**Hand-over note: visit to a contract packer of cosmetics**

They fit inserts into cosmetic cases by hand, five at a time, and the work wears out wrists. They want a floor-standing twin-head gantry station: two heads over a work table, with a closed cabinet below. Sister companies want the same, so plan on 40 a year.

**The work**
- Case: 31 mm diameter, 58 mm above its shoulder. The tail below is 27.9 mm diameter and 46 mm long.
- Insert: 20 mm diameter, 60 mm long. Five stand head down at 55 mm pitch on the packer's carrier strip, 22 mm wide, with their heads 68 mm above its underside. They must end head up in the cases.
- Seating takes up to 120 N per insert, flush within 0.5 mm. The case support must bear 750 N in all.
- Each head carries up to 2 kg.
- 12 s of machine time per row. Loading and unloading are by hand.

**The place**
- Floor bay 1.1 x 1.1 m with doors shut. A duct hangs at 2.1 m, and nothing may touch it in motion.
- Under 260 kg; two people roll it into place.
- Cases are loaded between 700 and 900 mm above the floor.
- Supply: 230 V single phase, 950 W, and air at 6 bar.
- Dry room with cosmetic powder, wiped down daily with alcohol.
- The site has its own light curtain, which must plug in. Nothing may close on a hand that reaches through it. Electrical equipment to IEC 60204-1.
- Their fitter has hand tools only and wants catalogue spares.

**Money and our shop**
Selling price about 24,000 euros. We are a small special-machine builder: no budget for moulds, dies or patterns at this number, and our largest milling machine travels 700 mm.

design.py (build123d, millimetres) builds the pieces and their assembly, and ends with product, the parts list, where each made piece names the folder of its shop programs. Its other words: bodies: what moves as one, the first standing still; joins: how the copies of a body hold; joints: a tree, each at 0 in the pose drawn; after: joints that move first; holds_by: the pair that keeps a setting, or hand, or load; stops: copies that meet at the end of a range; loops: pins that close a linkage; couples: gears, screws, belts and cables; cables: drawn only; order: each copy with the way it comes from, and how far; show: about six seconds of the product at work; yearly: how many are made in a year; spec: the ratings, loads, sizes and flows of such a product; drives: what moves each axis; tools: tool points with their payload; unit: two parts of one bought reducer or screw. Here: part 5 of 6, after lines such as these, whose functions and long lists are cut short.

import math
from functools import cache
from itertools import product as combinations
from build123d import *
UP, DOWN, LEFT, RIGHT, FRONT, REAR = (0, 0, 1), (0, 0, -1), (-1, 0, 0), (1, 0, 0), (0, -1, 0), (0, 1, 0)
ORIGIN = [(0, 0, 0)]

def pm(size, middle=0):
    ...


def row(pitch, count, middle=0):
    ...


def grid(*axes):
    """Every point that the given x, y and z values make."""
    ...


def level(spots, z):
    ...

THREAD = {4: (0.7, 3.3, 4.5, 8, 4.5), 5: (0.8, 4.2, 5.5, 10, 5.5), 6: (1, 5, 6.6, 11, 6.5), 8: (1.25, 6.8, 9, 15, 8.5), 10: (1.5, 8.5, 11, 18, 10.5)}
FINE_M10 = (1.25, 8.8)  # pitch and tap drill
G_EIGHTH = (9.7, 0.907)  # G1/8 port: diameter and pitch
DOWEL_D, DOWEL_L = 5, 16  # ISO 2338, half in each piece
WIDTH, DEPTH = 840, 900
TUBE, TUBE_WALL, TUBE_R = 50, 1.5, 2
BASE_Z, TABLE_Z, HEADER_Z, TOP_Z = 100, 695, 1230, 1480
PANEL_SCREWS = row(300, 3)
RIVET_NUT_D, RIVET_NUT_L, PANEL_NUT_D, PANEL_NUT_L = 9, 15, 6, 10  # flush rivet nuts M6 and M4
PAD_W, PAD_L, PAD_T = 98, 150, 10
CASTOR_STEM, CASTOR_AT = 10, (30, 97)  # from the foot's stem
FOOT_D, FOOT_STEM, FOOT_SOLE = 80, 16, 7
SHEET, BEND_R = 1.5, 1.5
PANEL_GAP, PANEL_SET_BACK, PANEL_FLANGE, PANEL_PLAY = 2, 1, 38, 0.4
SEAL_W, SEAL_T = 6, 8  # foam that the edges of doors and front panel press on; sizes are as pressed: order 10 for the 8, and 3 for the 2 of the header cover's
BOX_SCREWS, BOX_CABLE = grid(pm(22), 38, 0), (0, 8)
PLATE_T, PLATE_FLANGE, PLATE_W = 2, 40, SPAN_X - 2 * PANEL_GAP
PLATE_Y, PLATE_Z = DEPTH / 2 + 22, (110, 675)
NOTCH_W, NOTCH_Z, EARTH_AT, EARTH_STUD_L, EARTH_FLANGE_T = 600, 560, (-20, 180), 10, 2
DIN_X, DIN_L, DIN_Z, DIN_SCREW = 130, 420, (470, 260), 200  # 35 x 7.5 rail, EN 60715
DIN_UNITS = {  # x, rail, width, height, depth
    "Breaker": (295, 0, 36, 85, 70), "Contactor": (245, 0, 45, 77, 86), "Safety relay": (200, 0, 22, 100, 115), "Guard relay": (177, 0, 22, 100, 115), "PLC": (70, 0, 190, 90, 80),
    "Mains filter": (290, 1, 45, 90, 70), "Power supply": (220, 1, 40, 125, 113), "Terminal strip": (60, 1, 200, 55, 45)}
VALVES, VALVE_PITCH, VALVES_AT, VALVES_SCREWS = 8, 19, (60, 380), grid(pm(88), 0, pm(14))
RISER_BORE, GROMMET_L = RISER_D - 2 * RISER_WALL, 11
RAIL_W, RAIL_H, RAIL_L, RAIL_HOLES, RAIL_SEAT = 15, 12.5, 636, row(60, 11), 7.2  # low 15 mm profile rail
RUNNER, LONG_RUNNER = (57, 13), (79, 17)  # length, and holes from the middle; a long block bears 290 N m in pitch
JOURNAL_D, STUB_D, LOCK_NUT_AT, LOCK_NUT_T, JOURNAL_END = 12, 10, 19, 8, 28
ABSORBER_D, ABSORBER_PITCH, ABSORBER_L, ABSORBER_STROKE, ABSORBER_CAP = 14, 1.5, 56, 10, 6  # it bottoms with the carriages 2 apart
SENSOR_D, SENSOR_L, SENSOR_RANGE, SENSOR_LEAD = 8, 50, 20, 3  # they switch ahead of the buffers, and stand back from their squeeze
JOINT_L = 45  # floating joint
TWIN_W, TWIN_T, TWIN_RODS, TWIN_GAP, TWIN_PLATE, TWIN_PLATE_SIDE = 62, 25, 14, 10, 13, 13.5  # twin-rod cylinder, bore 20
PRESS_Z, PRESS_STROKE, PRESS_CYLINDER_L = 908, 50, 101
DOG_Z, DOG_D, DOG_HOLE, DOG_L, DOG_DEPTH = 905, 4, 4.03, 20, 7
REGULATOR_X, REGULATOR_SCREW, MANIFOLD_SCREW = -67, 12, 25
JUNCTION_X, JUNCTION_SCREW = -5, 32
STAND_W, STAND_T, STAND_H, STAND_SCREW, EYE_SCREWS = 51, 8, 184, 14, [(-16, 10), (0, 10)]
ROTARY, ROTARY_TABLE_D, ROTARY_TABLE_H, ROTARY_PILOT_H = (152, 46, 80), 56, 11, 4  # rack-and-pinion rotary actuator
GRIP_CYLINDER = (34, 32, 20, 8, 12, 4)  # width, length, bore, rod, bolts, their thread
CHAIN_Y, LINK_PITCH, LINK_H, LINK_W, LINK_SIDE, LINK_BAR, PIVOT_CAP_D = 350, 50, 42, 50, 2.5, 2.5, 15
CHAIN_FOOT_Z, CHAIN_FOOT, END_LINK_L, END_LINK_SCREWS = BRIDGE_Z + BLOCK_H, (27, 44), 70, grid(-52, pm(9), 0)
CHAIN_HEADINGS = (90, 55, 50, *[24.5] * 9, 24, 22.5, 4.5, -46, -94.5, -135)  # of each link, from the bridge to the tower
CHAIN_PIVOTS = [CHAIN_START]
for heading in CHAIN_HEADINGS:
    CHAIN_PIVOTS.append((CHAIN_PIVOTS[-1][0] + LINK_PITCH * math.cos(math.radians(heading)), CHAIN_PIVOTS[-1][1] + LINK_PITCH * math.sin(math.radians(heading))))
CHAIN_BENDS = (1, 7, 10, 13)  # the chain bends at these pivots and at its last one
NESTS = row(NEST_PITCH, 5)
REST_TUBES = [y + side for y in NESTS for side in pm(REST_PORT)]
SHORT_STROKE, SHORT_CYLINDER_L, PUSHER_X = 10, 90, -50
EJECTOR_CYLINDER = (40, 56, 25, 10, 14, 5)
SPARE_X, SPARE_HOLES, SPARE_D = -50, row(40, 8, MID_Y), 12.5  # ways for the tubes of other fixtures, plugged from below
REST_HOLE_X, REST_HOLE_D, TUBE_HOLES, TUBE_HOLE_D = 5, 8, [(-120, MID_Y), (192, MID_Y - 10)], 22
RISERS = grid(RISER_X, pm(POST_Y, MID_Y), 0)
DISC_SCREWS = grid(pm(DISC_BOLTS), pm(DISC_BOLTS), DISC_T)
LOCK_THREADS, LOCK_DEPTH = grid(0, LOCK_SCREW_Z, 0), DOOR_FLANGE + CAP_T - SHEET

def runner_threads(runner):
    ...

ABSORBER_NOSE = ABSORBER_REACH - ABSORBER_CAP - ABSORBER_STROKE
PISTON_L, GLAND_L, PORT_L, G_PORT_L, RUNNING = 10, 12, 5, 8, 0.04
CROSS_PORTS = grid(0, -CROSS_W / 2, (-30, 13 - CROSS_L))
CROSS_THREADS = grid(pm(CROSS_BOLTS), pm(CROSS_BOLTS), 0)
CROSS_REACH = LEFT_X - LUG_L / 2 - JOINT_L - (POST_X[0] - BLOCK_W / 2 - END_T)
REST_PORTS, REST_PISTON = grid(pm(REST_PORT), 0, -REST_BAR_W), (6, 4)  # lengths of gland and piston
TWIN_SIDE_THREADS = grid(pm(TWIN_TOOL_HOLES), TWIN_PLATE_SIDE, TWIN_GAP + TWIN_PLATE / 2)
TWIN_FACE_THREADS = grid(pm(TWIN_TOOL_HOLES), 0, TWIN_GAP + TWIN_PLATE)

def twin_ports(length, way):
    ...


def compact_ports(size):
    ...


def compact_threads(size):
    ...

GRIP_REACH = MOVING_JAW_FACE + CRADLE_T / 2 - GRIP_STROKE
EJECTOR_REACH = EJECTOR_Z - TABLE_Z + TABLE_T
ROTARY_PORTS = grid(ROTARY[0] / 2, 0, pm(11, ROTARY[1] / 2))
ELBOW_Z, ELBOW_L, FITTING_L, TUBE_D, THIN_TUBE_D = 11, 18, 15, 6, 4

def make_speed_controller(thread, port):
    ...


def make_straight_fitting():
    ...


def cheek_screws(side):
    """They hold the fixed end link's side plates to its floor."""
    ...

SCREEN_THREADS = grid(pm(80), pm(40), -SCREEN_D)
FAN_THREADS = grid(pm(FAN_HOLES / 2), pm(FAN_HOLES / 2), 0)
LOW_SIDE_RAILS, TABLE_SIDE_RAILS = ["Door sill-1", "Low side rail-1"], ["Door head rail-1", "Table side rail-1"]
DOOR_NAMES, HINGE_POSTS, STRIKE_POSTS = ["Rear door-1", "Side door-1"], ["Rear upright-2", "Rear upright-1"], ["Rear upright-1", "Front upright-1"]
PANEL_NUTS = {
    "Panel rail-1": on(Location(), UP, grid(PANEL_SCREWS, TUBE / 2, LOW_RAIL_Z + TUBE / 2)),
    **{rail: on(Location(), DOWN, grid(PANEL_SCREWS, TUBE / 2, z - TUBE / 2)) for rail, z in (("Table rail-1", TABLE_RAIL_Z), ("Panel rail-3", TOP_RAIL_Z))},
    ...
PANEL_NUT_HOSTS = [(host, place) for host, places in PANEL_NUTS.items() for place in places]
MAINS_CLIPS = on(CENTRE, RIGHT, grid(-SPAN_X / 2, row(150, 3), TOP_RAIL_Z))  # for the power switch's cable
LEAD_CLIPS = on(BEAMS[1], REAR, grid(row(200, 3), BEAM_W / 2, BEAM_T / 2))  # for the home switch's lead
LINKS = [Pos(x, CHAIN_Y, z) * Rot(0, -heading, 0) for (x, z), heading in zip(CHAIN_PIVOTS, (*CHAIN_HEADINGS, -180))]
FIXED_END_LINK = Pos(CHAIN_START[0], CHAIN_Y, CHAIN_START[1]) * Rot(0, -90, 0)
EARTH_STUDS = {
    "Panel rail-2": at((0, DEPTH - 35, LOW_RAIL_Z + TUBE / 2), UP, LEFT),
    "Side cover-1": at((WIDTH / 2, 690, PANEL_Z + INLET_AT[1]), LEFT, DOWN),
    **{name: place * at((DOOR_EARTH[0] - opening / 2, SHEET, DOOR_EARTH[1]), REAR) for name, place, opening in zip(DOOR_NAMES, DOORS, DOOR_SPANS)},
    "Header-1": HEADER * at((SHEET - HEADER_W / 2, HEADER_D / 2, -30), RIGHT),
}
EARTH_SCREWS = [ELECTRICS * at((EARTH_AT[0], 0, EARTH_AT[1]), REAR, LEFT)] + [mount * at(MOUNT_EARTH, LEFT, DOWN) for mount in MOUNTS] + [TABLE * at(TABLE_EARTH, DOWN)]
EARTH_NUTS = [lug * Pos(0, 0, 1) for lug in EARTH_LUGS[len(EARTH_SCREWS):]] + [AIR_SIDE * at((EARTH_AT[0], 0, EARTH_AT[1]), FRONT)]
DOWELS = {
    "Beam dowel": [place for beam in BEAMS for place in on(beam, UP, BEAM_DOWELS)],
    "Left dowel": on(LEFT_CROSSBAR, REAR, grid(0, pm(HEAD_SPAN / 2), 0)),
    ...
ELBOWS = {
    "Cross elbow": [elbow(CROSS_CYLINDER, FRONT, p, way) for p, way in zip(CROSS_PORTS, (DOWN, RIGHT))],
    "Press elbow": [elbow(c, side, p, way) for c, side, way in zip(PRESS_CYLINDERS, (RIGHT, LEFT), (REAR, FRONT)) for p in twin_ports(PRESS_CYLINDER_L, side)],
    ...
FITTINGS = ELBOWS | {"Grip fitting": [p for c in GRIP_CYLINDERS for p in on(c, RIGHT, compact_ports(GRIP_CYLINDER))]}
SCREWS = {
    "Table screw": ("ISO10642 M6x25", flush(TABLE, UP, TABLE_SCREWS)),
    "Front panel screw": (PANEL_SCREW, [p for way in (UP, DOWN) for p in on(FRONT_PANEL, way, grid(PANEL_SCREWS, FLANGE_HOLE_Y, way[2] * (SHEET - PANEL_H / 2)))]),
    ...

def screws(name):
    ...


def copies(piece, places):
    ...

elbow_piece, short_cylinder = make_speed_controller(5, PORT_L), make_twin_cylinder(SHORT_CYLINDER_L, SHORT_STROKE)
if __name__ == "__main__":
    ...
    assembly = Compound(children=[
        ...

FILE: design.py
        *copies(make_speed_controller(G_EIGHTH[0], G_PORT_L), ELBOWS["Cross elbow"]),  # Cross elbow
        *copies(elbow_piece, ELBOWS["Press elbow"]),  # Press elbow
        *copies(elbow_piece, ELBOWS["Pusher elbow"]),  # Pusher elbow
        *copies(elbow_piece, ELBOWS["Clamp elbow"]),  # Clamp elbow
        *copies(elbow_piece, ELBOWS["Ejector elbow"]),  # Ejector elbow
        *copies(make_straight_fitting(), FITTINGS["Grip fitting"]),  # Grip fitting
        *copies(elbow_piece, ELBOWS["Swivel elbow"]),  # Swivel elbow
        *copies(elbow_piece, ELBOWS["Rest elbow"]),  # Rest elbow
        *screws("Table screw"),  # Table screw
        *screws("Front panel screw"),  # Front panel screw
        *screws("Side cover screw"),  # Side cover screw
        *screws("Shield screw"),  # Shield screw
        *screws("Frame leaf screw"),  # Frame leaf screw
        *screws("Door leaf screw"),  # Door leaf screw
        *screws("Lock screw"),  # Lock screw
        *screws("Header screw"),  # Header screw
        *screws("Header foot screw"),  # Header foot screw
        *screws("Header cover screw"),  # Header cover screw
        *screws("Backplate screw"),  # Backplate screw
        *screws("DIN rail screw"),  # DIN rail screw
        *screws("Drive screw"),  # Drive screw
        *screws("Air unit screw"),  # Air unit screw
        *screws("Valve screw"),  # Valve screw
        *screws("Earth screw"),  # Earth screw
        *screws("Vent screw"),  # Vent screw
        *screws("Fan screw"),  # Fan screw
        *screws("Screen screw"),  # Screen screw
        *screws("Box screw"),  # Box screw
        *screws("Socket screw"),  # Socket screw
        *screws("Socket clamp screw"),  # Socket clamp screw
        *screws("Collar screw"),  # Collar screw
        *screws("Riser set screw"),  # Riser set screw
        *screws("Post screw"),  # Post screw
        *screws("Beam screw"),  # Beam screw
        *screws("Rail screw"),  # Rail screw
        *screws("End plate screw"),  # End plate screw
        *screws("Traverse unit screw"),  # Traverse unit screw
        *screws("Traverse motor screw"),  # Traverse motor screw
        *screws("Cross cylinder screw"),  # Cross cylinder screw
        *screws("Chain foot screw"),  # Chain foot screw
        *screws("Fixed link screw"),  # Fixed link screw
        *screws("Link cheek screw"),  # Link cheek screw
        *screws("Left block screw"),  # Left block screw
        *screws("Lug screw"),  # Lug screw
        *screws("Left hanger screw"),  # Left hanger screw
        *screws("Left crossbar screw"),  # Left crossbar screw
        *screws("Press cylinder screw"),  # Press cylinder screw
        *screws("Outrigger screw"),  # Outrigger screw
        *screws("Regulator screw"),  # Regulator screw
        *screws("Manifold screw"),  # Manifold screw
        *screws("Junction screw"),  # Junction screw
        *screws("Stand screw"),  # Stand screw
        *screws("Row sensor screw"),  # Row sensor screw
        *screws("Press bracket screw"),  # Press bracket screw
        *screws("Press bar screw"),  # Press bar screw
        *screws("Press pad screw"),  # Press pad screw
        *screws("Right block screw"),  # Right block screw
        *screws("Bracket screw"),  # Bracket screw
        *screws("Traverse nut screw"),  # Traverse nut screw
        *screws("Guide foot screw"),  # Guide foot screw
        *screws("Guide head screw"),  # Guide head screw
        *screws("Lift unit screw"),  # Lift unit screw
        *screws("Lift motor screw"),  # Lift motor screw
        *screws("Chain seat screw"),  # Chain seat screw
        *screws("Moving link screw"),  # Moving link screw
        *screws("Bush screw"),  # Bush screw
        *screws("Lift nut screw"),  # Lift nut screw
        *screws("Right hanger screw"),  # Right hanger screw
        *screws("Strap screw"),  # Strap screw
        *screws("Cover screw"),  # Cover screw
        *screws("Adapter screw"),  # Adapter screw
        *screws("Rotary screw"),  # Rotary screw
        *screws("Disc screw"),  # Disc screw
        *screws("Shaft screw"),  # Shaft screw
        *screws("End cap screw"),  # End cap screw
        *screws("Grip cylinder screw"),  # Grip cylinder screw
        *screws("Grip manifold screw"),  # Grip manifold screw
        *screws("Saddle screw"),  # Saddle screw
        *screws("Fixed jaw screw"),  # Fixed jaw screw
        *screws("Moving jaw screw"),  # Moving jaw screw
        *screws("Pedestal foot screw"),  # Pedestal foot screw
        *screws("Pedestal head screw"),  # Pedestal head screw
        *screws("Nest stop screw"),  # Nest stop screw
        *screws("Carrier stop screw"),  # Carrier stop screw
        *screws("Rest set screw"),  # Rest set screw
        *screws("Shelf screw"),  # Shelf screw
        *screws("Pusher screw"),  # Pusher screw
        *screws("Push bar screw"),  # Push bar screw
        *screws("Adjuster screw"),  # Adjuster screw
        *screws("Adjuster stud"),  # Adjuster stud
        *screws("Ejector bush screw"),  # Ejector bush screw
        *screws("Ejector cylinder screw"),  # Ejector cylinder screw
        *screws("Ejector rod screw"),  # Ejector rod screw
        *screws("Fence screw"),  # Fence screw
        *screws("Clamp cylinder screw"),  # Clamp cylinder screw
        *screws("Clamp post screw"),  # Clamp post screw
    ])

# ---------------------------------------------------------------- product

STAINLESS, ALUMINIUM, SHAFT_STEEL = "stainless steel 304", "aluminium 6061-T6", "hardened shaft steel"
ANODISED, BLACK, WHITE, GREY = "#a4a9ab anodised aluminium", "black plastic", "#e4e6e8 plastic", "#8d9296 plastic"
MADE = {
    (STAINLESS, "stainless steel"): [
        "Front upright", "Rear upright", "Panel rail", "Top rear rail", "Table rail", "Low side rail", "Table side rail", "Top side rail", "Upright cap", "Corner pad", "Floor",
        "Front panel", "Side cover", "Electrics shield", "Rear door", "Header", "Header cover", "Rating plate", "Legend plate", "Front shaft", "Rear shaft", "End cap"],
    (STAINLESS, "polished stainless steel"): ["Riser"],
    ("galvanised steel DX51D", "zinc steel"): ["Backplate"],
    (SHAFT_STEEL, "chrome"): ["Post", "Guide rod", "Ejector rod"],
    (STAINLESS, "bright stainless steel"): ["Pedestal", "Beam"],
    ("steel C45", "blackened steel"): ["Drive disc"],
    ("acetal (POM)", "white plastic"): ["Press pad"],
    (ALUMINIUM, "aluminium"): ["Post socket"],
    (ALUMINIUM, "black anodised aluminium"): ["Chain foot", "Chain seat", "Traverse mount", "Lift mount"],
    (ALUMINIUM, ANODISED): [
        "Riser collar", "Left cross block", "Right cross block", "Left end plate", "Right end plate", "Left carriage", "Cylinder lug", "Left hanger", "Left crossbar",
        "Press bracket", "Press bar", "Outrigger", "Sensor stand", "Right carriage", "Nut bracket", "Tower plate", "Lift bar", "Right hanger", "Right crossbar",
        "Bearing cover", "Rotary adapter", "Swivel beam", "Fixed jaw", "Moving jaw", "Nest plate", "Nest stop", "Rest bar", "Adjuster bracket", "Pusher shelf",
        "Push bar", "Ejector bar", "Carrier plate", "Carrier stop", "Fence", "Clamp jaw", "Clamp post"],
    (STAINLESS, "brushed stainless steel"): ["Table", "Side door", "Door sill", "Door head rail", "Door strike"],
    ("acetal (POM)", BLACK): ["Oldham disc"],
    ("rubber NBR", "black rubber"): ["Grip pad", "Push strip"],
}


def threads(way, spots, d, depth, male=False, pitch=None):
    """Threads that go depth into the face that looks that way."""
    return [{"male": male, "d": d, "pitch": pitch or THREAD[d][0], "from": list(p), "to": [c - depth * w for c, w in zip(p, way)]} for p in spots]


def bought(name, finish, grams, *tapping, material=None):
    piece = {"bought": name, "finish": finish, "grams": grams}
    if tapping:
        piece["threads"] = sum(tapping, [])
    return piece | ({"material": material} if material else {})


def twin_threads(length):
    return [t for way in (LEFT, RIGHT) for t in threads(way, twin_ports(length, way), 5, PORT_L)]


def compact(size):
    return threads(UP, compact_threads(size), size[5], 13) + threads(RIGHT, compact_ports(size), 5, PORT_L)


FOOT, CASTOR = "levelling foot 80, M16 stem, rubber sole", "swivel castor 50, 100 kg, M10 stem"
PANEL_PC, SELECTOR_SWITCH = "touch screen 7 inch 24 V 8 W", "selector head 22 mm, two positions"
STOP_BUTTON, START_BUTTON, BUTTON_CASE = "emergency stop head 22 mm, twist release", "push button head 22 mm", "button enclosure, two holes, snap lid"
GUIDE, BEARING_UNIT, DRAG_CHAIN = "profile rail 15 x 636 with a standard and a long low block", "FK12 support unit, two angular-contact bearings", "drag chain, pitch 50, 37 x 39 inside"
SCREW_X, SCREW_Z = "rolled ball screw 20 x 10 with flanged nut", "rolled ball screw 16 x 5 with flanged nut"
SERVO_X, SERVO_Z = "servo motor 230 V 400 W 1.27 N m 3000 rpm, 17-bit encoder", "servo motor 230 V 400 W 1.27 N m 3000 rpm, 17-bit encoder, 24 V brake"
CROSS_AIR, PRESS_AIR = "air cylinder ISO 15552, 32 x 50, long rod, two reed switches", "twin-rod air cylinder 20 x 50, two reed switches"
SHORT_AIR, GRIP_AIR = "twin-rod air cylinder 20 x 10, two reed switches", "compact air cylinder 20 x 10, long rod, reed switch"
EJECTOR_AIR, ROTARY_AIR = "compact air cylinder 25 x 25, long rod, two reed switches", "pneumatic rotary actuator, two racks of 25 bore, 180 deg, two shock absorbers, two reed switches"
REST_AIR = "double-acting cartridge air cylinder 16 x 15, rear ports, acetal rod cap"
HINGE, CAM_LOCK = "cabinet hinge 60 x 50, 180 deg", "screw-on key cam lock with detent"
BLACK_SCREWS = ("Socket clamp screw", "Post screw", "Rail screw", "Press cylinder screw", "Press bracket screw", "Left block screw", "Right block screw",
                "Traverse motor screw", "Lift motor screw", "Guide foot screw", "Pedestal foot screw", "Pedestal head screw")
COLLAR_THREAD = threads(UP, ORIGIN, 22, 14, True, 1)
BOUGHT = {
    "Levelling foot": bought(FOOT, "chrome", 380, threads(UP, grid(0, 0, BASE_Z + 25), FOOT_STEM, 68, True, 2)),
    "Foot sole": bought(FOOT, "#f5b060 plastic", 40),
    "Foot nut": {"bought": "ISO4035 M16"},
    "Castor fork": bought(CASTOR, "zinc steel", 170, threads(UP, grid(0, 0, PAD_T - 0.5), CASTOR_STEM, PAD_T - 0.5, True)),
    "Castor wheel": bought(CASTOR, "#4a2a30 plastic", 50),
    "Weld nut": bought("hexagon weld nut M16, stainless", "stainless steel", 28, threads(DOWN, ORIGIN, FOOT_STEM, 13, pitch=2), material=STAINLESS),
    "Rivet nut": bought("flush rivet nut M6", "stainless steel", 4, threads(UP, ORIGIN, 6, RIVET_NUT_L)),
    "Panel nut": bought("flush rivet nut M4", "stainless steel", 1, threads(UP, ORIGIN, 4, PANEL_NUT_L)),
    "Tube grommet": bought(f"rubber grommet for a hole of {TUBE_HOLE_D}", "black rubber", 2, material="rubber"),
    "Riser grommet": bought(f"rubber grommet for a hole of {RISER_BORE:g}", "black rubber", 5, material="rubber"),
    "Edge strip": bought("steel-cored edge clip for 2 mm sheet", BLACK, 40),
    **{name: bought(f"self-adhesive EPDM foam strip {SEAL_W} x {SEAL_T}", "black rubber", 60, material="rubber") for name in ("Front seal", "Rear seal", "Side seal")},
    "Cover seal": bought(f"self-adhesive EPDM foam strip {SEAL_T} x {PANEL_GAP}", "black rubber", 6, material="rubber"),
    "Wire grommet": bought(f"rubber sleeve grommet for a hole of {REST_HOLE_D} and a wire of 3", "black rubber", 1, material="rubber"),
    "Header spacer": bought("spacer washer 4.3 x 10 x 2", "stainless steel", 1),
    "Panel shim": bought("pack of shim washers 4.3 x 10, chosen to fill the gap", "stainless steel", 1),
    "Hole plug": bought(f"rubber blanking plug for a hole of {SPARE_D}", "black rubber", 1, material="rubber"),

    "Rest tube grommet": bought(f"rubber sleeve grommet for a hole of {REST_HOLE_D} and a tube of {TUBE_D}", "black rubber", 1, material="rubber"),
    "Frame hinge half": bought(HINGE, "chrome", 50),
    "Door hinge half": bought(HINGE, "chrome", 45),
    "Lock case": bought(CAM_LOCK, "chrome", 90, threads(DOWN, LOCK_THREADS, 4, 12)),
    "Lock cam": bought(CAM_LOCK, "chrome", 30),
    "Touch screen": bought(PANEL_PC, "#25272d plastic", 620, threads(DOWN, SCREEN_THREADS, 4, 9)),
    "Screen glass": bought(PANEL_PC, "#7b7e8c plastic", 50),
    "Screen clamp": bought("mounting clamp for a 7 inch touch screen", "zinc steel", 60),
    "Selector collar": bought(SELECTOR_SWITCH, "chrome", 30, COLLAR_THREAD),
    "Selector knob": bought(SELECTOR_SWITCH, "#1f7a66 plastic", 6),
    "Stop collar": bought(STOP_BUTTON, "chrome", 30, COLLAR_THREAD),
    "Mushroom head": bought(STOP_BUTTON, "#b8323c plastic", 15),
    "Start collar": bought(START_BUTTON, "chrome", 30, COLLAR_THREAD),
    "Start button": bought(START_BUTTON, "#2c7d66 plastic", 3),
    "Contact block": bought("two-pole contact block with ring nut M22, 24 V 3 A", GREY, 35, threads(UP, grid(0, 0, -SHEET), 22, 15, pitch=1)),
    "Power switch": bought("two-pole switch block with ring nut M22, 230 V 10 A, shrouded terminals", GREY, 40, threads(UP, grid(0, 0, -SHEET), 22, 15, pitch=1)),
    "Box base": bought(BUTTON_CASE, BLACK, 60, threads(DOWN, BOX_SCREWS, 4, 11)),
    "Box lid": bought(BUTTON_CASE, "#fbc02d plastic", 50),
    "Cable gland": {"bought": "GLAND M16", "finish": BLACK},
    "Air inlet": bought("bulkhead push-in elbow M16, 8 mm tube", "chrome", 25, threads(UP, ORIGIN, 16, 14, True, 1.5)),
    "Guard socket": bought("keyed panel socket M12, eight ways, 24 V, M16 thread", "chrome", 20, threads(UP, ORIGIN, 16, 12, True, 1.5)),
    "Gland nut": bought("gland lock nut M16 x 1.5", "chrome", 5, threads(DOWN, ORIGIN, 16, 5, pitch=1.5)),
    "Outlet filter": bought("outlet filter 120", GREY, 60, threads(DOWN, FAN_THREADS, 4, 11)),
    "Inlet filter": bought("fan filter 120 with mat", GREY, 45),
    "Fan": bought("fan 120, 24 V 3 W", BLACK, 160, threads(DOWN, FAN_THREADS, 4, 11)),
    "DIN rail": bought("top-hat rail 35 x 7.5 x 420", "zinc steel", 140),
    "Breaker": bought("two-pole circuit breaker 230 V C10, with rail clip", WHITE, 220),
    "Contactor": bought("contactor 12 A, 24 V coil, with rail clip", GREY, 350),
    "Safety relay": bought("two-channel safety relay 24 V, instant and 0.2 s delayed contacts, with rail clip", "yellow plastic", 200),
    "Guard relay": bought("two-channel safety relay 24 V for a light curtain, instant and 0.2 s delayed contacts, with rail clip", "yellow plastic", 200),
    "PLC": bought("PLC 24 V, 36 inputs, 24 outputs, two pulse channels, with rail clip", "#3c4148 plastic", 650),
    "Mains filter": bought("mains filter 230 V 10 A, with rail clip", "aluminium", 300),
    "Power supply": bought("power supply 230 V to 24 V 5 A, fused and short-circuit proof, with rail clip", "aluminium", 600),
    "Terminal strip": bought("terminal strip, 36 ways with earth terminals, with rail clip", GREY, 300),
    "Servo drive": bought("servo drive 230 V 400 W, 2.8 A, 8.4 A peak, quick-stop input, safe torque off, dynamic brake", "#30343a plastic", 850),
    "Valve manifold": bought("manifold with four spring-return 5/2, two double-solenoid 5/2 and two exhaust-centre 5/3 valves 24 V 2.5 W, two sandwich regulators, exhaust throttles", "aluminium", 1300),
    "Air unit": bought("filter regulator with hand shut-off, gauge, pressure switch and 24 V soft-start dump valve", WHITE, 550),
    "Tube splitter": bought("push-in tube manifold, two circuits of five ways", "aluminium", 150),
    "Earth lug": bought("toothed ring terminal M4 for the earth wire", "brass", 2),
    "Earth stud": bought("flanged earth weld stud M4, stainless", "stainless steel", 3, threads(UP, grid(0, 0, EARTH_STUD_L), 4, EARTH_STUD_L - EARTH_FLANGE_T, True), material=STAINLESS),
    "Earth nut": bought("serrated lock nut M4", "stainless steel", 1, threads(DOWN, ORIGIN, 4, 4)),
    "Mains plug": bought("three-pin mains plug 230 V 10 A", BLACK, 45),
    "Guide rail": bought(GUIDE, "steel", 800),
    "Rail block": bought(GUIDE, "steel", 150, threads(UP, runner_threads(RUNNER), 4, 7)),
    "Long rail block": bought(GUIDE, "steel", 220, threads(UP, runner_threads(LONG_RUNNER), 4, 7)),
    "Traverse screw": bought(SCREW_X, "chrome", 1300, threads(UP, grid(0, 0, JOURNAL_END), JOURNAL_D, 11, True, 1)),
    "Traverse nut": bought(SCREW_X, "steel", 380),
    "Lift screw": bought(SCREW_Z, "chrome", 360, threads(UP, grid(0, 0, JOURNAL_END), JOURNAL_D, 11, True, 1)),
    "Lift nut": bought(SCREW_Z, "steel", 200),
    "Bearing unit": bought(BEARING_UNIT, "blackened steel", 190),
    "Bearing unit inner rings": bought(BEARING_UNIT, "steel", 45),
    "Lock nut": bought("bearing lock nut M12 x 1 with brass-tipped set screw", "blackened steel", 14, threads(DOWN, ORIGIN, JOURNAL_D, 8, pitch=1)),
    "Tail bearing outer ring": {"bought": "BEARING 6000"},
    "Tail bearing inner ring": {"bought": "BEARING 6000"},
    "Coupling": bought("jaw coupling size 14, 30 x 35, clamp hubs 10 and 14", "aluminium", 48),
    "Traverse motor": bought(SERVO_X, "black paint", 900),
    "Traverse rotor": bought(SERVO_X, "steel", 300),
    "Lift motor": bought(SERVO_Z, "black paint", 1350),
    "Lift rotor": bought(SERVO_Z, "steel", 350),
    "Buffer": bought("rubber buffer 20 x 30, M6 stud", "black rubber", 18, threads(UP, ORIGIN, 6, 10, True)),
    "Shock absorber": bought("hydraulic shock absorber M14 x 1.5, stroke 10, 30 J, with end stop", "blackened steel", 65, threads(UP, grid(0, 0, ABSORBER_NOSE), ABSORBER_D, ABSORBER_L, True, ABSORBER_PITCH)),
    "Absorber nut": bought("lock nut M14 x 1.5, 19 across", "blackened steel", 8, threads(DOWN, ORIGIN, ABSORBER_D, 6, pitch=ABSORBER_PITCH)),
    "Guide washer": {"bought": "ISO7089 M10"},
    "Pedestal washer": bought("heavy washer DIN 7349, 6.4 x 17 x 3", "zinc steel", 5),
    "Proximity switch": bought(f"optical proximity switch M8 with background suppression, {SENSOR_RANGE} mm, 24 V PNP", "chrome", 20, threads(UP, ORIGIN, SENSOR_D, SENSOR_L, True, 1)),
    "Switch nut": {"bought": "ISO4035 M8x1"},
    "Cross cylinder": bought(CROSS_AIR, "aluminium", 520, threads(UP, CROSS_THREADS, 6, 17), threads(FRONT, CROSS_PORTS, G_EIGHTH[0], G_PORT_L, pitch=G_EIGHTH[1])),
    "Cross rod": bought(CROSS_AIR, "chrome", 190, threads(UP, grid(0, 0, CROSS_REACH + 15), 10, 15, True, FINE_M10[0])),
    "Floating joint": bought("floating joint M10 x 1.25 with lock nut", "steel", 110, threads(DOWN, ORIGIN, 10, 18, pitch=FINE_M10[0]), threads(UP, grid(0, 0, JOINT_L + 15), 10, 15, True, FINE_M10[0])),
    "Press cylinder": bought(PRESS_AIR, "aluminium", 330, twin_threads(PRESS_CYLINDER_L)),
    "Press rods": bought(PRESS_AIR, "aluminium", 170, threads(REAR, TWIN_SIDE_THREADS, 4, 25)),
    "Short cylinder": bought(SHORT_AIR, "aluminium", 300, twin_threads(SHORT_CYLINDER_L)),
    "Short rods": bought(SHORT_AIR, "aluminium", 120, threads(UP, TWIN_FACE_THREADS, 4, TWIN_PLATE - 1)),
    "Grip cylinder": bought(GRIP_AIR, "aluminium", 75, compact(GRIP_CYLINDER)),
    "Grip rod": bought(GRIP_AIR, "chrome", 30, threads(UP, grid(0, 0, GRIP_REACH), 4, 14)),
    "Rod bush": bought("wrapped PTFE-lined bush 8 x 10 x 20", "bronze", 4),
    "Rest cylinder": bought(REST_AIR, "aluminium", 48, threads(DOWN, REST_PORTS, 5, PORT_L)),
    "Rest plunger": bought(REST_AIR, "#5d6266 plastic", 10),
    "Ejector cylinder": bought(EJECTOR_AIR, "aluminium", 160, compact(EJECTOR_CYLINDER)),
    "Ejector piston": bought(EJECTOR_AIR, "chrome", 65, threads(UP, grid(0, 0, EJECTOR_REACH), 5, 14)),
    "Rotary actuator": bought(ROTARY_AIR, "aluminium", 1600, threads(RIGHT, ROTARY_PORTS, 5, PORT_L)),
    "Rotary table": bought(ROTARY_AIR, "aluminium", 350, threads(DOWN, level(DISC_SCREWS, -ROTARY_TABLE_H), 5, 9.5)),
    "Dog pin": bought(f"hardened dowel pin ISO 8734, {DOG_D} x {DOG_L}", "steel", 2, material="bearing steel 100Cr6"),
    **{name: {"bought": f"ISO2338 {DOWEL_D}x{DOWEL_L}"} for name in DOWELS},
    **{name: bought("cable tie", WHITE, 1) for name in ("Bundle tie", "Loop tie", "Lead tie", "Tube tie")},
    "Chain tie": bought("cable tie, strain relief in the end link", BLACK, 1),
    "Press regulator": bought("miniature pressure regulator 0.1 to 0.7 MPa with back-flow check", "aluminium", 130, threads(DOWN, grid(0, pm(REGULATOR_SCREW), 0), 4, 10)),
    "Head manifold": bought("push-in tube manifold, two circuits of three ways", "aluminium", 190, threads(UP, grid(pm(MANIFOLD_SCREW), 0, 0), 4, 10)),
    "Grip manifold": bought("push-in tube manifold, two circuits of three ways, 4 mm", "aluminium", 70),
    "Cable saddle": bought("cable saddle for three leads of 4 mm", BLACK, 3),
    "Cable strap": bought("cable clamp for three leads of 6 mm", BLACK, 4),
    "Lead clip": bought("self-adhesive cable clip, 4 mm", BLACK, 1),
    "Cable clip": bought("self-adhesive cable clip, 8 mm", BLACK, 2),
    "Junction box": bought("sensor junction box, eight ways, 24 V", "aluminium", 260, threads(DOWN, grid(0, pm(JUNCTION_SCREW), 0), 4, 11)),
    "Row sensor": bought("laser distance sensor 24 V PNP", "#5d6266 plastic", 45, threads(FRONT, [(x, 0, z) for x, z in EYE_SCREWS], 4, 11)),
    "Stop ring": bought("urethane stop ring 19.5 x 28 x 12", "black rubber", 5, material="rubber"),
    "Ball bush": bought("flanged linear ball bush LMK20L", "steel", 260),
    "Ejector bush": bought("flanged linear ball bush LMH10", "blackened steel", 52),
    "Swivel bearing outer ring": {"bought": "BEARING 6205", "finish": "blackened steel"},
    "Swivel bearing inner ring": {"bought": "BEARING 6205"},
    "Fixed end link": bought(DRAG_CHAIN, "#23262c plastic", 28, *[threads(side, cheek_screws(side), 3, 12, pitch=0.5) for side in (FRONT, REAR)]),
    "Moving end link": bought(DRAG_CHAIN, "#23262c plastic", 28),
    "Chain link": bought(DRAG_CHAIN, "#23262c plastic", 26),
    "Pivot cap": bought(DRAG_CHAIN, "#e3c23c plastic", 1),
    "Adjuster nut": {"bought": "ISO4032 M6"},
    **{name: bought(f"elbow speed controller M5, meter-out, {TUBE_D} mm tube", WHITE, 9, threads(UP, ORIGIN, 5, PORT_L - 1, True))
       for name in ELBOWS if name != "Cross elbow"},
    "Cross elbow": bought(f"elbow speed controller G1/8, meter-out, {TUBE_D} mm tube", WHITE, 18, threads(UP, ORIGIN, G_EIGHTH[0], G_PORT_L - 1, True, G_EIGHTH[1])),
    "Grip fitting": bought(f"straight push-in fitting M5, {THIN_TUBE_D} mm tube", "chrome", 4, threads(UP, ORIGIN, 5, PORT_L - 1, True)),
    **{name: {"bought": kind, "finish": "blackened steel" if name in BLACK_SCREWS else "stainless steel"} for name, (kind, _) in SCREWS.items()},
}


def some(name, *numbers):
    return [f"{name}-{n}" for n in numbers]


def span(name, first, last):
    return some(name, *range(first, last + 1))


def one(*names):
    return [f"{name}-1" for name in names]


def two(*names):
    return [copy for name in names for copy in some(name, 1, 2)]


def every(*names):
    """All copies of these screws and fittings."""
    return [copy for name in names for copy in span(name, 1, len(FITTINGS.get(name) or SCREWS[name][1]))]


def links(first, last):
    """The links that begin at these pivots, with their caps."""
    return span("Chain link", first + 1, last + 1) + span("Pivot cap", 2 * first + 1, 2 * last + 2)


def shaft_train(n):
    return [f"{name}-{n}" for name in ("Bearing unit inner rings", "Lock nut", "Tail bearing inner ring", "Coupling")]


def nuts_in(*hosts):
    return {f"Panel nut-{n + 1}": place for n, (host, place) in enumerate(PANEL_NUT_HOSTS) if host in hosts}


def earthing(host):
    """The stud on that copy, its lug and its nut."""
    n = list(EARTH_STUDS).index(host) + 1
    return [f"Earth stud-{n}", f"Earth lug-{n + len(EARTH_SCREWS)}", f"Earth nut-{n}"]


def door_body(n):
    name = DOOR_NAMES[n - 1]
    return [name, f"Lock case-{n}", *nuts_in(name), *earthing(name)] + span("Door hinge half", 2 * n - 1, 2 * n) + span("Door leaf screw", 4 * n - 3, 4 * n) + span("Lock screw", 2 * n - 1, 2 * n)


DOOR_BODIES, REST_BODIES = ["rear door", "side door"], [f"rest {n + 1}" for n in range(len(NESTS))]
LAST_LINK = len(CHAIN_HEADINGS) - 1
CHAIN_BODIES = [f"chain {n + 1}" for n in range(len(CHAIN_BENDS))]
BODIES = {
    "frame": one("Table"),
    "traverse screw": one("Traverse screw", "Traverse rotor") + shaft_train(1),
    "right carriage": one("Right carriage", "Nut bracket", "Traverse nut", "Tower plate", "Lift mount", "Lift motor", "Chain seat", "Moving end link") + two("Guide rod")
    + two("Long rail block", "Guide washer") + span("Stop ring", 1, 4) + span("Pivot cap", 2 * LAST_LINK + 3, 2 * LAST_LINK + 4)
    + ["Bearing unit-2", "Tail bearing outer ring-2", "Proximity switch-3", "Switch nut-3", "Chain tie-2", "Earth lug-3", "Earth screw-3"]
    + every("Right block screw", "Bracket screw", "Traverse nut screw", "Guide foot screw", "Guide head screw", "Lift unit screw", "Lift motor screw", "Chain seat screw", "Moving link screw"),
    "lift screw": one("Lift screw", "Lift rotor") + shaft_train(2),
    "portal": one("Lift bar", "Lift nut", "Right crossbar", "Bearing cover", "Rotary adapter", "Rotary actuator", "Lead tie") + two("Ball bush", "Right hanger", "Cable strap", "Swivel bearing outer ring")
    + span("Right dowel", 1, 4)
    + every("Bush screw", "Lift nut screw", "Right hanger screw", "Strap screw", "Cover screw", "Adapter screw", "Rotary screw", "Swivel elbow"),
    "cradle": one("Swivel beam", "Front shaft", "Rear shaft", "End cap", "Drive disc", "Oldham disc", "Rotary table", "Fixed jaw", "Grip manifold", "Cable saddle")
    + two("Swivel bearing inner ring", "Grip cylinder", "Rod bush", "Jaw dowel")
    + every("Disc screw", "Shaft screw", "End cap screw", "Grip cylinder screw", "Grip manifold screw", "Saddle screw", "Fixed jaw screw", "Grip fitting"),
    "jaw": one("Moving jaw") + two("Grip rod") + span("Grip pad", 1, len(NESTS)) + every("Moving jaw screw"),
    "left head": one("Left carriage", "Cylinder lug", "Floating joint", "Cross rod", "Left crossbar", "Outrigger", "Press regulator", "Head manifold", "Junction box", "Sensor stand", "Row sensor")
    + two("Rail block", "Left hanger", "Press cylinder", "Left dowel") + ["Shock absorber-1", "Absorber nut-1", "Proximity switch-2", "Switch nut-2"]
    + every("Left block screw", "Lug screw", "Left hanger screw", "Left crossbar screw", "Press cylinder screw", "Outrigger screw", "Regulator screw", "Manifold screw",
            "Junction screw", "Stand screw", "Row sensor screw", "Press elbow"),
    "press": one("Press bar", "Dog pin") + two("Press rods", "Press bracket") + span("Press pad", 1, len(NESTS)) + every("Press bracket screw", "Press bar screw", "Press pad screw"),
    "pusher": one("Push bar", "Push strip", "Short rods") + every("Push bar screw"),
    "clamp": one("Clamp jaw", "Clamp post") + ["Short rods-2"] + every("Clamp post screw"),
    "ejector": one("Ejector bar", "Ejector piston") + two("Ejector rod") + every("Ejector rod screw"),
    **{name: [f"Rest plunger-{n}"] for n, name in enumerate(REST_BODIES, 1)},
    "rear door": door_body(1),
    "side door": door_body(2) + one("Outlet filter") + every("Vent screw"),
    **{f"{name} lock": [f"Lock cam-{n}"] for n, name in enumerate(DOOR_BODIES, 1)},
    **{name: links(start, end - 1) for name, start, end in zip(CHAIN_BODIES, CHAIN_BENDS, (*CHAIN_BENDS[1:], LAST_LINK + 1))},
}


def put(names, way, travel, *before):
    """Comes in against way over travel; before: the moves that lead there, counted outward."""
    names = [names] if isinstance(names, str) else names
    if before:
        return {"put": names, "path": [[c * travel for c in way], *map(list, before)]}
    return {"put": names, "from": list(way), "travel": travel}


def first(*names):
    return {"put": list(names)}


def group(name, way, travel, *steps, before=()):
    """Steps on the bench, and the move that brings their result in."""
    return [{"group": name, "steps": in_order(*steps)}, put("@" + name, way, travel, *before)]


def in_order(*steps):
    return [s for step in steps for s in (step if isinstance(step, list) else [step])]


def by_direction(places, travel, before=()):
    """Copies that come in along their own axes, one step for each direction."""
    ways = {}
    for name, place in places.items():
        ways.setdefault(tuple(round(c) for c in Plane(place).z_dir), []).append(name)
    return [put(names, way, travel, *before) for way, names in ways.items()]


def drive(name, *numbers, clear=12, before=()):
    """Screws or fittings of one name."""
    places = FITTINGS.get(name) or SCREWS[name][1]
    travel = clear if name in FITTINGS else float(SCREWS[name][0].split("x")[1]) + clear
    return by_direction({f"{name}-{n}": places[n - 1] for n in numbers or range(1, len(places) + 1)}, travel, before)


def set_nuts(*hosts, before=()):
    return by_direction(nuts_in(*hosts), PANEL_NUT_L + 2, before)


def earth(host, way):
    return [put(copy, way, 12) for copy in earthing(host)]


def hang_door(n, way, *more):
    """Its lock goes on from inside, behind the strike."""
    name, inward = DOOR_NAMES[n - 1], [-c for c in way]
    hinges = [put([f"Frame hinge half-{k}", f"Door hinge half-{k}"], way, 10) for k in (2 * n - 1, 2 * n)]
    return in_order(group(DOOR_BODIES[n - 1], way, 40, first(name), earth(name, inward), set_nuts(name), hinges, drive("Door leaf screw", *range(4 * n - 3, 4 * n + 1)), *more),
                    drive("Frame leaf screw", *range(4 * n - 3, 4 * n + 1)), put([f"Lock case-{n}", f"Lock cam-{n}"], inward, 70), drive("Lock screw", 2 * n - 1, 2 * n))


def pair(name, n):
    return [f"{name} outer ring-{n}", f"{name} inner ring-{n}"]


def button(head, collar, contacts, way):
    return [put([head, collar], way, 20), put(contacts, [-c for c in way], 16)]


def press_side(n, way):
    return group(f"left hanger {n}", way, 40, first(f"Left hanger-{n}"), put([f"Press cylinder-{n}", f"Press rods-{n}"], [-c for c in way], 30),
                 drive("Press cylinder screw", *range(4 * n - 3, 4 * n + 1)), drive("Press elbow", 2 * n - 1, 2 * n))


def right_side(n, way):
    return group(f"right hanger {n}", way, 45, first(f"Right hanger-{n}"), put(pair("Swivel bearing", n), way, 20))


def heading_of(link):
    return [round(c, 4) for c in Plane(link).x_dir]


UNDER_BLOCKS = (3, 9, 14, 20)  # rail screws that the blocks cover
UPRIGHTS = [f"{end} upright-{n}" for n in (1, 2) for end in ("Front", "Rear")]
TABLE_EDGES = [((1, 3), (0, -TUBE, 0)), ((2, 4), (0, TUBE, 0)), ((5, 6), (-TUBE, 0, 0)), ((7, 8), (TUBE, 0, 0))]
TABLE_TILT = {"at": [WIDTH / 2, 0, TABLE_Z + 20], "axis": list(REAR), "angle": 32}
TABLE_PLUGS = span("Hole plug", 1, len(SPARE_HOLES)) + span("Rest tube grommet", 1, len(REST_TUBES))
HEADER_PLUGS = span("Hole plug", len(SPARE_HOLES) + 1, len(SPARE_HOLES) + len(PANEL_SCREWS))
ORDER = in_order(
    # the frame is welded whole and passivated before anything goes into it
    first("Front upright-1"), put(["Panel rail-1", "Table rail-1", "Panel rail-3"], RIGHT, 20), put("Front upright-2", RIGHT, 20),
    put(LOW_SIDE_RAILS + TABLE_SIDE_RAILS + two("Top side rail"), REAR, 20), put(two("Rear upright"), REAR, 20), put(["Panel rail-2", "Table rail-2", "Top rear rail-1"], REAR, 60),
    *[group(f"pad {n}", DOWN, 20, first(f"Corner pad-{n}"), put(f"Weld nut-{n}", UP, 10)) for n in range(1, 5)],
    put("Floor-1", DOWN, 20), put(span("Upright cap", 1, 4), UP, 10), put("Earth stud-1", UP, 10), put("Door strike-1", RIGHT, 10), put("Door strike-2", REAR, 10),
    [put(some("Rivet nut", *numbers), UP, 20, out) for numbers, out in TABLE_EDGES],
    set_nuts(*[host for host in PANEL_NUTS if host not in one("Backplate", "Header cover", "Side cover") + DOOR_NAMES + LOW_SIDE_RAILS + TABLE_SIDE_RAILS]),
    set_nuts(*LOW_SIDE_RAILS, *TABLE_SIDE_RAILS, before=[(0, 0, 1400)]),
    put("Backplate-1", UP, 1400), put(span("Panel shim", 7, 10), FRONT, 40), drive("Backplate screw"), set_nuts("Backplate-1"), put("Edge strip-1", UP, 12),
    put("Electrics shield-1", RIGHT, 30, (0, 0, 1400)), drive("Shield screw"), put("Wire grommet-1", RIGHT, 10),
    # the table is slung in from the front on a slant, and laid flat between the uprights
    {"group": "table", "steps": in_order(first("Table-1"), put("Earth lug-4", DOWN, 10), drive("Earth screw", 4))},
    {"put": ["@table"], "turn": TABLE_TILT, "path": [[-50, 0, 10], [0, -DEPTH - 20, 0]]},
    *[drive("Table screw", *numbers, before=[out]) for numbers, out in TABLE_EDGES], put(span("Tube grommet", 1, 3) + two("Riser grommet"), DOWN, 15),
    put(TABLE_PLUGS, DOWN, 10), put(span("Cable clip", 1, len(MAINS_CLIPS)), RIGHT, 10),
    *[put([f"Castor fork-{n}", f"Castor wheel-{n}"], DOWN, 12) for n in range(1, 5)],
    *[group(f"foot {n}", DOWN, 40, first(f"Levelling foot-{n}", f"Foot sole-{n}"), put(f"Foot nut-{n}", UP, 50)) for n in range(1, 5)],
    # fixtures
    put(two("Ejector bush"), UP, 26), drive("Ejector bush screw"),
    group("ejector cylinder", DOWN, 60, first("Ejector cylinder-1", "Ejector piston-1"), drive("Ejector elbow"), before=[(0, -60, 0), (0, 0, -60)]), drive("Ejector cylinder screw"),
    put(two("Ejector rod"), UP, 70), put("Ejector bar-1", UP, 20), drive("Ejector rod screw"),
    put(span("Pedestal", 1, 4), UP, 10), put(span("Pedestal washer", 1, 4), DOWN, 70), drive("Pedestal foot screw", clear=70),
    group("nest", UP, 20, first("Nest plate-1"), put("Nest stop-1", UP, 10), drive("Nest stop screw"), put("Pusher shelf-1", UP, 10), drive("Shelf screw"),
          group("pusher", UP, 30, first("Short cylinder-1", "Short rods-1"), put("Push bar-1", RIGHT, 10), drive("Push bar screw"), put("Push strip-1", RIGHT, 10),
                drive("Pusher elbow")), drive("Pusher screw")),
    group("carrier fixture", UP, 20, first("Carrier plate-1"), put(one("Fence", "Carrier stop"), UP, 10), drive("Fence screw"), drive("Carrier stop screw"),
          put(["Short cylinder-2", "Short rods-2"], DOWN, 20), drive("Clamp cylinder screw"), drive("Clamp elbow"),
          put("Clamp post-1", RIGHT, 20), drive("Clamp post screw", 1, 3), put("Clamp jaw-1", UP, 30), drive("Clamp post screw", 2, 4)),
    drive("Pedestal head screw"),
    group("rest bar", UP, 50, first("Rest bar-1"), [put([f"Rest cylinder-{n + 1}", f"Rest plunger-{n + 1}"], LEFT, 35) for n in range(len(NESTS))], drive("Rest set screw"),
          drive("Rest elbow"), drive("Adjuster stud"), put(two("Adjuster nut"), RIGHT, 45),
          put(two("Adjuster bracket"), RIGHT, 40), put(some("Adjuster nut", 3, 4), RIGHT, 30)),
    drive("Adjuster screw"),
    # bridge
    put(span("Post socket", 1, 4), UP, 20), drive("Socket screw", clear=55),  # finger-tight until the posts' spigots are home
    group("bridge", UP, 70,
          first("Left cross block-1"), put(two("End dowel"), LEFT, 10), put(two("Post"), DOWN, 10), drive("Post screw", 1, 2),
          group("traverse", RIGHT, 90, first("Traverse screw-1", "Traverse nut-1"), put("Nut bracket-1", RIGHT, 145), drive("Traverse nut screw"),
                put(["Bearing unit-1", "Bearing unit inner rings-1"], LEFT, 60), put("Lock nut-1", LEFT, 30), put("Coupling-1", LEFT, 20), put(pair("Tail bearing", 1), RIGHT, 15)),
          drive("Traverse unit screw"),
          group("right block", RIGHT, 30, first("Right cross block-1"), put(some("Post", 3, 4), DOWN, 10), drive("Post screw", 3, 4),
                put("Buffer-1", LEFT, 12), put("Proximity switch-1", LEFT, 25), put("Switch nut-1", LEFT, 30)),
          put(span("Beam dowel", 1, 4), UP, 40), put(two("Beam"), UP, 40), drive("Beam screw"), put(span("Lead clip", 1, len(LEAD_CLIPS)), REAR, 10),
          [put([f"Guide rail-{n}", f"Rail block-{n}", f"Long rail block-{n}"], UP, 30) for n in (1, 2)],
          drive("Rail screw", *[n for n in range(1, 2 * len(RAIL_HOLES) + 1) if n not in UNDER_BLOCKS]),
          drive("Rail screw", *UNDER_BLOCKS)[0] | {"aside": {copy: [RUNNER[0], 0, 0] for copy in two("Rail block", "Long rail block")}},
          before=[(760, 0, 0)]),
    drive("Socket clamp screw", clear=25),
    # left head
    group("left carriage", UP, 70, first("Left carriage-1"), put("Cylinder lug-1", DOWN, 20), drive("Lug screw"), put("Floating joint-1", LEFT, 18),
          put("Shock absorber-1", RIGHT, 45), put("Absorber nut-1", RIGHT, 40), put("Proximity switch-2", RIGHT, 25), put("Switch nut-2", RIGHT, 30)),
    drive("Left block screw"),
    group("left end", LEFT, 115, first("Left end plate-1"), put(one("Cross cylinder", "Cross rod"), LEFT, 110), drive("Cross cylinder screw"), drive("Cross elbow")),
    put("Right end plate-1", RIGHT, 20), drive("End plate screw"),
    put("Traverse mount-1", LEFT, 20), put(one("Traverse motor", "Traverse rotor"), LEFT, 35), drive("Traverse motor screw"), put("Earth lug-2", REAR, 10), drive("Earth screw", 2),
    put("Chain foot-1", UP, 20), drive("Chain foot screw"),
    press_side(2, REAR), drive("Left hanger screw", 2, 4),
    group("left crossbar", FRONT, 40, first("Left crossbar-1"), put("Left dowel-1", FRONT, 10), put("Left dowel-2", REAR, 10), put("Junction box-1", UP, 20), drive("Junction screw"),
          group("outrigger", DOWN, 100, first("Outrigger-1"), put("Press regulator-1", UP, 20), drive("Regulator screw"), put("Head manifold-1", DOWN, 20), drive("Manifold screw"),
                put("Sensor stand-1", REAR, 20), drive("Stand screw"), put("Row sensor-1", REAR, 20), drive("Row sensor screw")),
          drive("Outrigger screw")),
    press_side(1, FRONT), drive("Left hanger screw", 1, 3), drive("Left crossbar screw"),
    group("press bar", RIGHT, 80, first("Press bar-1"), put("Press bracket-1", FRONT, 20), put("Press bracket-2", REAR, 20), drive("Press bar screw"),
          put("Dog pin-1", RIGHT, 10), put(span("Press pad", 1, len(NESTS)), DOWN, 10), drive("Press pad screw")),
    drive("Press bracket screw", before=[(0, 0, -25)]),
    # right head
    group("right carriage", UP, 40, first("Right carriage-1"), put(two("Guide rod"), UP, 15), put(two("Guide washer"), DOWN, 10), drive("Guide foot screw"), put(two("Stop ring"), UP, 235)),
    drive("Right block screw"), drive("Bracket screw"),
    group("lift bar", UP, 250, first("Lift bar-1"), put("Right dowel-2", FRONT, 10), put("Right dowel-4", REAR, 10), put(two("Ball bush"), UP, 80), drive("Bush screw"), put(one("Lift screw", "Lift nut"), DOWN, 100), drive("Lift nut screw"),
          put(pair("Tail bearing", 2), DOWN, 15)),
    put(some("Stop ring", 3, 4), UP, 20),
    group("tower plate", UP, 65, first("Tower plate-1"), put(["Bearing unit-2", "Bearing unit inner rings-2"], DOWN, 25), drive("Lift unit screw"),
          put("Proximity switch-3", UP, 25), put("Switch nut-3", UP, 40)),
    drive("Guide head screw"), put("Lock nut-2", UP, 30), put("Coupling-2", UP, 20), put("Lift mount-1", UP, 60), put(one("Lift motor", "Lift rotor"), UP, 35), drive("Lift motor screw"),
    put("Earth lug-3", LEFT, 10), drive("Earth screw", 3),
    right_side(2, REAR), drive("Right hanger screw", 6, 8),
    group("right crossbar", FRONT, 30, first("Right crossbar-1"), put("Right dowel-1", FRONT, 10), put("Right dowel-3", REAR, 10)), drive("Right hanger screw", 5, 7),
    group("cradle", FRONT, 35, first("Swivel beam-1"), put(two("Rod bush", "Jaw dowel"), RIGHT, 25),
          *[put([f"Grip cylinder-{n}", f"Grip rod-{n}"], LEFT, 65) for n in (1, 2)], drive("Grip cylinder screw"), drive("Grip fitting"),
          put(one("Grip manifold", "Cable saddle"), LEFT, 40), drive("Grip manifold screw"), drive("Saddle screw"),
          put("Fixed jaw-1", RIGHT, 45), drive("Fixed jaw screw"), group("jaw", RIGHT, 20, first("Moving jaw-1"), put(span("Grip pad", 1, len(NESTS)), LEFT, 10)), drive("Moving jaw screw"),
          put("Front shaft-1", FRONT, 10), put("Rear shaft-1", REAR, 10), drive("Shaft screw")),
    right_side(1, FRONT), drive("Right hanger screw", 1, 2, 3, 4), put("Bearing cover-1", FRONT, 10), drive("Cover screw"), put("End cap-1", FRONT, 12), drive("End cap screw"),
    put("Rotary adapter-1", REAR, 30), drive("Adapter screw"), put("Oldham disc-1", REAR, 45),
    group("rotary table", REAR, 30, first("Rotary actuator-1", "Rotary table-1"), put("Drive disc-1", FRONT, 10), drive("Disc screw"), drive("Swivel elbow")),
    drive("Rotary screw"),
    group("drag chain", UP, 460, first("Fixed end link-1"), drive("Link cheek screw"), *[put(f"Chain link-{n + 1}", heading_of(link), LINK_PITCH) for n, link in enumerate(LINKS[:-1])],
          group("chain end", LEFT, LINK_PITCH, first("Chain seat-1"), put("Moving end link-1", UP, 10), drive("Moving link screw")),
          *[put([f"Pivot cap-{2 * n + side}" for n in range(len(LINKS))], way, 10) for side, way in ((1, FRONT), (2, REAR))]),
    drive("Fixed link screw"), drive("Chain seat screw"),
    *[group(f"riser {n}", LEFT, 130, first(f"Riser collar-{n}"), put(f"Riser-{n}", UP, 45), drive("Riser set screw", n), put(f"Riser grommet-{n + 2}", UP, 15)) for n in (1, 2)],
    drive("Collar screw", clear=70),
    # controls and cabinet
    put("Box base-1", UP, 10), drive("Box screw", clear=70),
    group("box lid", UP, 35, first("Box lid-1"), put(some("Legend plate", 3, 4), UP, 5),
          button("Start button-1", "Start collar-1", "Contact block-2", UP), button("Mushroom head-2", "Stop collar-2", "Contact block-3", UP)),
    group("header", FRONT, 90, first("Header-1"), earth("Header-1", RIGHT), put(two("Cover seal"), REAR, 12), put(two("Legend plate"), FRONT, 5), put(one("Touch screen", "Screen glass"), FRONT, 40), put(two("Screen clamp"), REAR, 40), drive("Screen screw"),
          button("Selector knob-1", "Selector collar-1", "Power switch-1", FRONT), button("Mushroom head-1", "Stop collar-1", "Contact block-1", FRONT)),
    drive("Header screw", before=[(0, 70, 0)]), put(HEADER_PLUGS, DOWN, 10), put(two("Header spacer"), REAR, 70), drive("Header foot screw", before=[(0, 70, 0)]),
    group("header cover", REAR, 30, first("Header cover-1"), set_nuts("Header cover-1"), put(span("Cable gland", 3, 5), REAR, 10), put(span("Gland nut", 3, 5), FRONT, 10)), drive("Header cover screw"),
    *[group(f"DIN rail {n + 1}", REAR, 30, first(f"DIN rail-{n + 1}"), *[put(f"{name}-1", LEFT, unit[0] + unit[2] / 2 + DIN_L / 2 - DIN_X + 5) for name, unit in DIN_UNITS.items() if unit[1] == n]) for n in (0, 1)],
    drive("DIN rail screw"), put(two("Servo drive"), REAR, 30), drive("Drive screw"), put(one("Valve manifold", "Tube splitter"), FRONT, 30), drive("Valve screw"),
    put("Earth lug-1", REAR, 10), drive("Earth screw", 1), put(f"Earth nut-{len(EARTH_NUTS)}", FRONT, 10), earth("Panel rail-2", UP)[1:],
    put("Front seal-1", FRONT, 60), put("Front panel-1", FRONT, 45), put(span("Panel shim", 1, 6), FRONT, 45), drive("Front panel screw", before=[(0, 60, 0)]), put("Rating plate-1", FRONT, 5),
    put("Side seal-1", LEFT, 40), put("Rear seal-1", REAR, 40),
    hang_door(2, LEFT, put("Outlet filter-1", RIGHT, 25), drive("Vent screw")), hang_door(1, REAR),
    group("side cover", RIGHT, 40, first("Side cover-1"), earth("Side cover-1", LEFT), set_nuts("Side cover-1"), put("Fan-1", LEFT, 20), put("Inlet filter-1", RIGHT, 20), drive("Fan screw"),
          put(two("Cable gland") + one("Air inlet", "Guard socket"), RIGHT, 16), put(some("Gland nut", 1, 2, 6, 7), LEFT, 16), put("Air unit-1", RIGHT, 20), drive("Air unit screw")),
    drive("Side cover screw"), put("Mains plug-1", REAR, 60),
    put("Cable strap-1", FRONT, 10), put("Cable strap-2", REAR, 10), drive("Strap screw"),
    {"put": two("Chain tie") + one("Bundle tie", "Loop tie", "Lead tie", "Tube tie"), "in_place": "tied"},
)

RAILS = {"Panel rail-1": (1, 3), "Panel rail-2": (2, 4), "Panel rail-3": (1, 3), "Top rear rail-1": (2, 4), "Table rail-1": (1, 3), "Table rail-2": (2, 4),
         **{rail: (2 * n - 1, 2 * n) for rails in (LOW_SIDE_RAILS, TABLE_SIDE_RAILS, two("Top side rail")) for n, rail in enumerate(rails, 1)}}
RIVETED = ["Table rail-1", "Table rail-2"] * 2 + ["Door head rail-1"] * 2 + ["Table side rail-1"] * 2

JOINS = [
    *[[rail, UPRIGHTS[n - 1], "weld"] for rail, corners in RAILS.items() for n in corners],  # TIG, ground flush
    *[[f"{name}-{n}", UPRIGHTS[n - 1], "weld"] for name in ("Upright cap", "Corner pad") for n in range(1, 5)],
    *[[f"Weld nut-{n}", f"Corner pad-{n}", "weld"] for n in range(1, 5)],  # tacked on a bolt, so that both threads run as one
    *[["Floor-1", rail, "weld"] for rail in two("Panel rail") + LOW_SIDE_RAILS],  # stitched from below
    *[[f"Earth stud-{n + 1}", host, "weld"] for n, host in enumerate(EARTH_STUDS)],
    *[[f"Door strike-{n}", post, "weld"] for n, post in enumerate(STRIKE_POSTS, 1)],  # on the side away from the door
    *[[f"Panel nut-{n + 1}", host, "crimp"] for n, (host, _) in enumerate(PANEL_NUT_HOSTS)],
    *[[grommet, "Table-1", "press"] for grommet in span("Tube grommet", 1, 3) + two("Riser grommet") + TABLE_PLUGS],
    *[[f"Riser grommet-{n + 2}", f"Riser-{n}", "press"] for n in (1, 2)],
    ["Front seal-1", "Table rail-1", "glue"], ["Rear seal-1", "Table rail-2", "glue"], ["Side seal-1", "Door head rail-1", "glue"],
    *[[seal, "Header-1", "glue"] for seal in two("Cover seal")], *[[plug, "Header-1", "press"] for plug in HEADER_PLUGS],
    ["Wire grommet-1", "Electrics shield-1", "press"],
    ["Edge strip-1", "Backplate-1", "clamp"], *[[clip, "Beam-2", "glue"] for clip in span("Lead clip", 1, len(LEAD_CLIPS))],
    *[[f"Rivet nut-{n + 1}", rail, "crimp"] for n, rail in enumerate(RIVETED)],
    ["Rating plate-1", "Front panel-1", "glue"], *[[plate, "Header-1", "glue"] for plate in two("Legend plate")],
    *[[plate, "Box lid-1", "glue"] for plate in some("Legend plate", 3, 4)], *[[clip, "Top side rail-1", "glue"] for clip in span("Cable clip", 1, len(MAINS_CLIPS))],
    *[[pad, "Moving jaw-1", "glue"] for pad in span("Grip pad", 1, len(NESTS))], ["Push strip-1", "Push bar-1", "glue"],
    *[[f"{name}-1", f"DIN rail-{unit[1] + 1}", "clamp"] for name, unit in DIN_UNITS.items()],
    *[[f"Post socket-{n}", f"Post-{n}", "clamp"] for n in range(1, 5)],
    *[[f"Coupling-{n}", f"{axis} {shaft}-1", "clamp"] for n, axis in ((1, "Traverse"), (2, "Lift")) for shaft in ("screw", "rotor")],
    *[[f"Tail bearing inner ring-{n}", f"{axis} screw-1", "press"] for n, axis in ((1, "Traverse"), (2, "Lift"))],
    *[[f"Swivel bearing outer ring-{n}", f"Right hanger-{n}", "press"] for n in (1, 2)],
    *[[copy, "Swivel beam-1", "press"] for copy in two("Rod bush", "Jaw dowel")],
    *[[dowel, "Left cross block-1", "press"] for dowel in two("End dowel")],
    *[[f"Stop ring-{n}", f"Guide rod-{2 - n % 2}", "press"] for n in range(1, 5)],
    ["Dog pin-1", "Press bracket-1", "glue"],  # retaining compound
    *[[f"Beam dowel-{n}", f"{'Left' if n % 2 else 'Right'} cross block-1", "press"] for n in range(1, 5)],
    *[[dowel, "Left crossbar-1", "press"] for dowel in two("Left dowel")],
    *[[f"Right dowel-{n}", "Right crossbar-1" if n % 2 else "Lift bar-1", "press"] for n in range(1, 5)],
]


def joint(name, kind, base, moves, point, axis, limits=None):
    return {"name": name, "type": kind, "on": base, "moves": moves, "at": list(point), "axis": list(axis)} | ({"range": list(limits)} if limits else {})


def stops(name, limits, low, high=None):
    return [{"joint": name, "at": end, "between": list(between)} for end, between in zip(limits, (low, high or low))]


def air_drive(name, fixed, moving, pistons, bore, rod, speed):
    """Rated is the pulling stroke and peak the pushing one, at 0.6 MPa."""
    pull, push = [int(0.6 * pistons * math.pi / 4 * square) for square in (bore ** 2 - rod ** 2, bore ** 2)]
    return {"joint": name, "by": [fixed, moving], "rated": pull, "peak": push, "speed": speed}


def pivot(n):
    return (CHAIN_PIVOTS[n][0], CHAIN_Y, CHAIN_PIVOTS[n][1])


# ---------------------------------------------------------------- cables and tubes

SLACK = "slack"
BLACK_LEAD, GREY_LEAD, EARTH_LEAD, BLUE_TUBE = "black rubber", "#8d9296 plastic", "#9fbf2e plastic", "#1557d6 plastic"


def lead(d, finish, *way, sweep=0):
    """A cable along corner points, bent at sweep or 4.5 diameters. A body's name carries the points after it; those after SLACK hang free."""
    body, corners = "frame", []
    for item in way:
        if isinstance(item, str):
            body = item
        else:
            corners.append((body, Vector(item)))
    legs = [b - a for (_, a), (_, b) in zip(corners, corners[1:])]
    room = [leg.length / (1 if k in (0, len(legs) - 1) else 2) for k, leg in enumerate(legs)]
    cuts = [0] + [min(max(sweep, 4.5 * d) * math.tan(math.radians(a.get_angle(b) / 2)), *room[k:k + 2]) for k, (a, b) in enumerate(zip(legs, legs[1:]))] + [0]
    through = []
    for k, leg in enumerate(legs):
        along = leg.normalized()
        for (body, corner), cut in ((corners[k], cuts[k]), (corners[k + 1], -cuts[k + 1])):
            point = corner + along * cut
            if body != SLACK and not (through and (point - Vector(through[-1][1])).length < 2):
                through.append([body, [round(c, 1) for c in point], [round(c, 3) for c in along]])
    return {"d": d, "finish": finish, "through": through}


def into(name, n, run=25):
    """The last two points of a tube that ends in that elbow."""
    return [(ELBOWS[name][n] * Pos(ELBOW_L + out, 0, ELBOW_Z)).position for out in (run, -7)]


def valve(station, port, top):
    """From a valve's lower or upper port, up in front of the manifold."""
    x, z, y = row(VALVE_PITCH, VALVES, VALVES_AT[0])[station], pm(10, VALVES_AT[1])[port], PLATE_Y - PLATE_T - 60
    return [(x, y, z), (x, y - 45 + 18 * port, z), (x, y - 45 + 18 * port, top)]


def riser(n, dx, dy, start, top):
    x, y, _ = RISERS[n]
    return [(x + dx, y + dy, start), (x + dx, y + dy, top)]


def chain(side, out):
    """A lane through the drag chain, so far behind and outside its middle."""
    way = [(FIXED_END_LINK * Pos(-END_LINK_L - 2, side, out)).position]
    for n, link in enumerate(LINKS):
        turn = ((*CHAIN_HEADINGS, -180)[n] - (90, *CHAIN_HEADINGS)[n]) / 2
        if n in CHAIN_BENDS or n == len(LINKS) - 1:
            way.append((*CHAIN_BODIES, "right carriage")[(*CHAIN_BENDS, len(LINKS) - 1).index(n)])
        if turn or n in CHAIN_BENDS:
            way.append((link * Pos(out * math.tan(math.radians(turn)), side, out)).position)
    return way


def chain_exit(side, out, x):
    return (x, CHAIN_Y + side, CHAIN_PIVOTS[-1][1] - out)
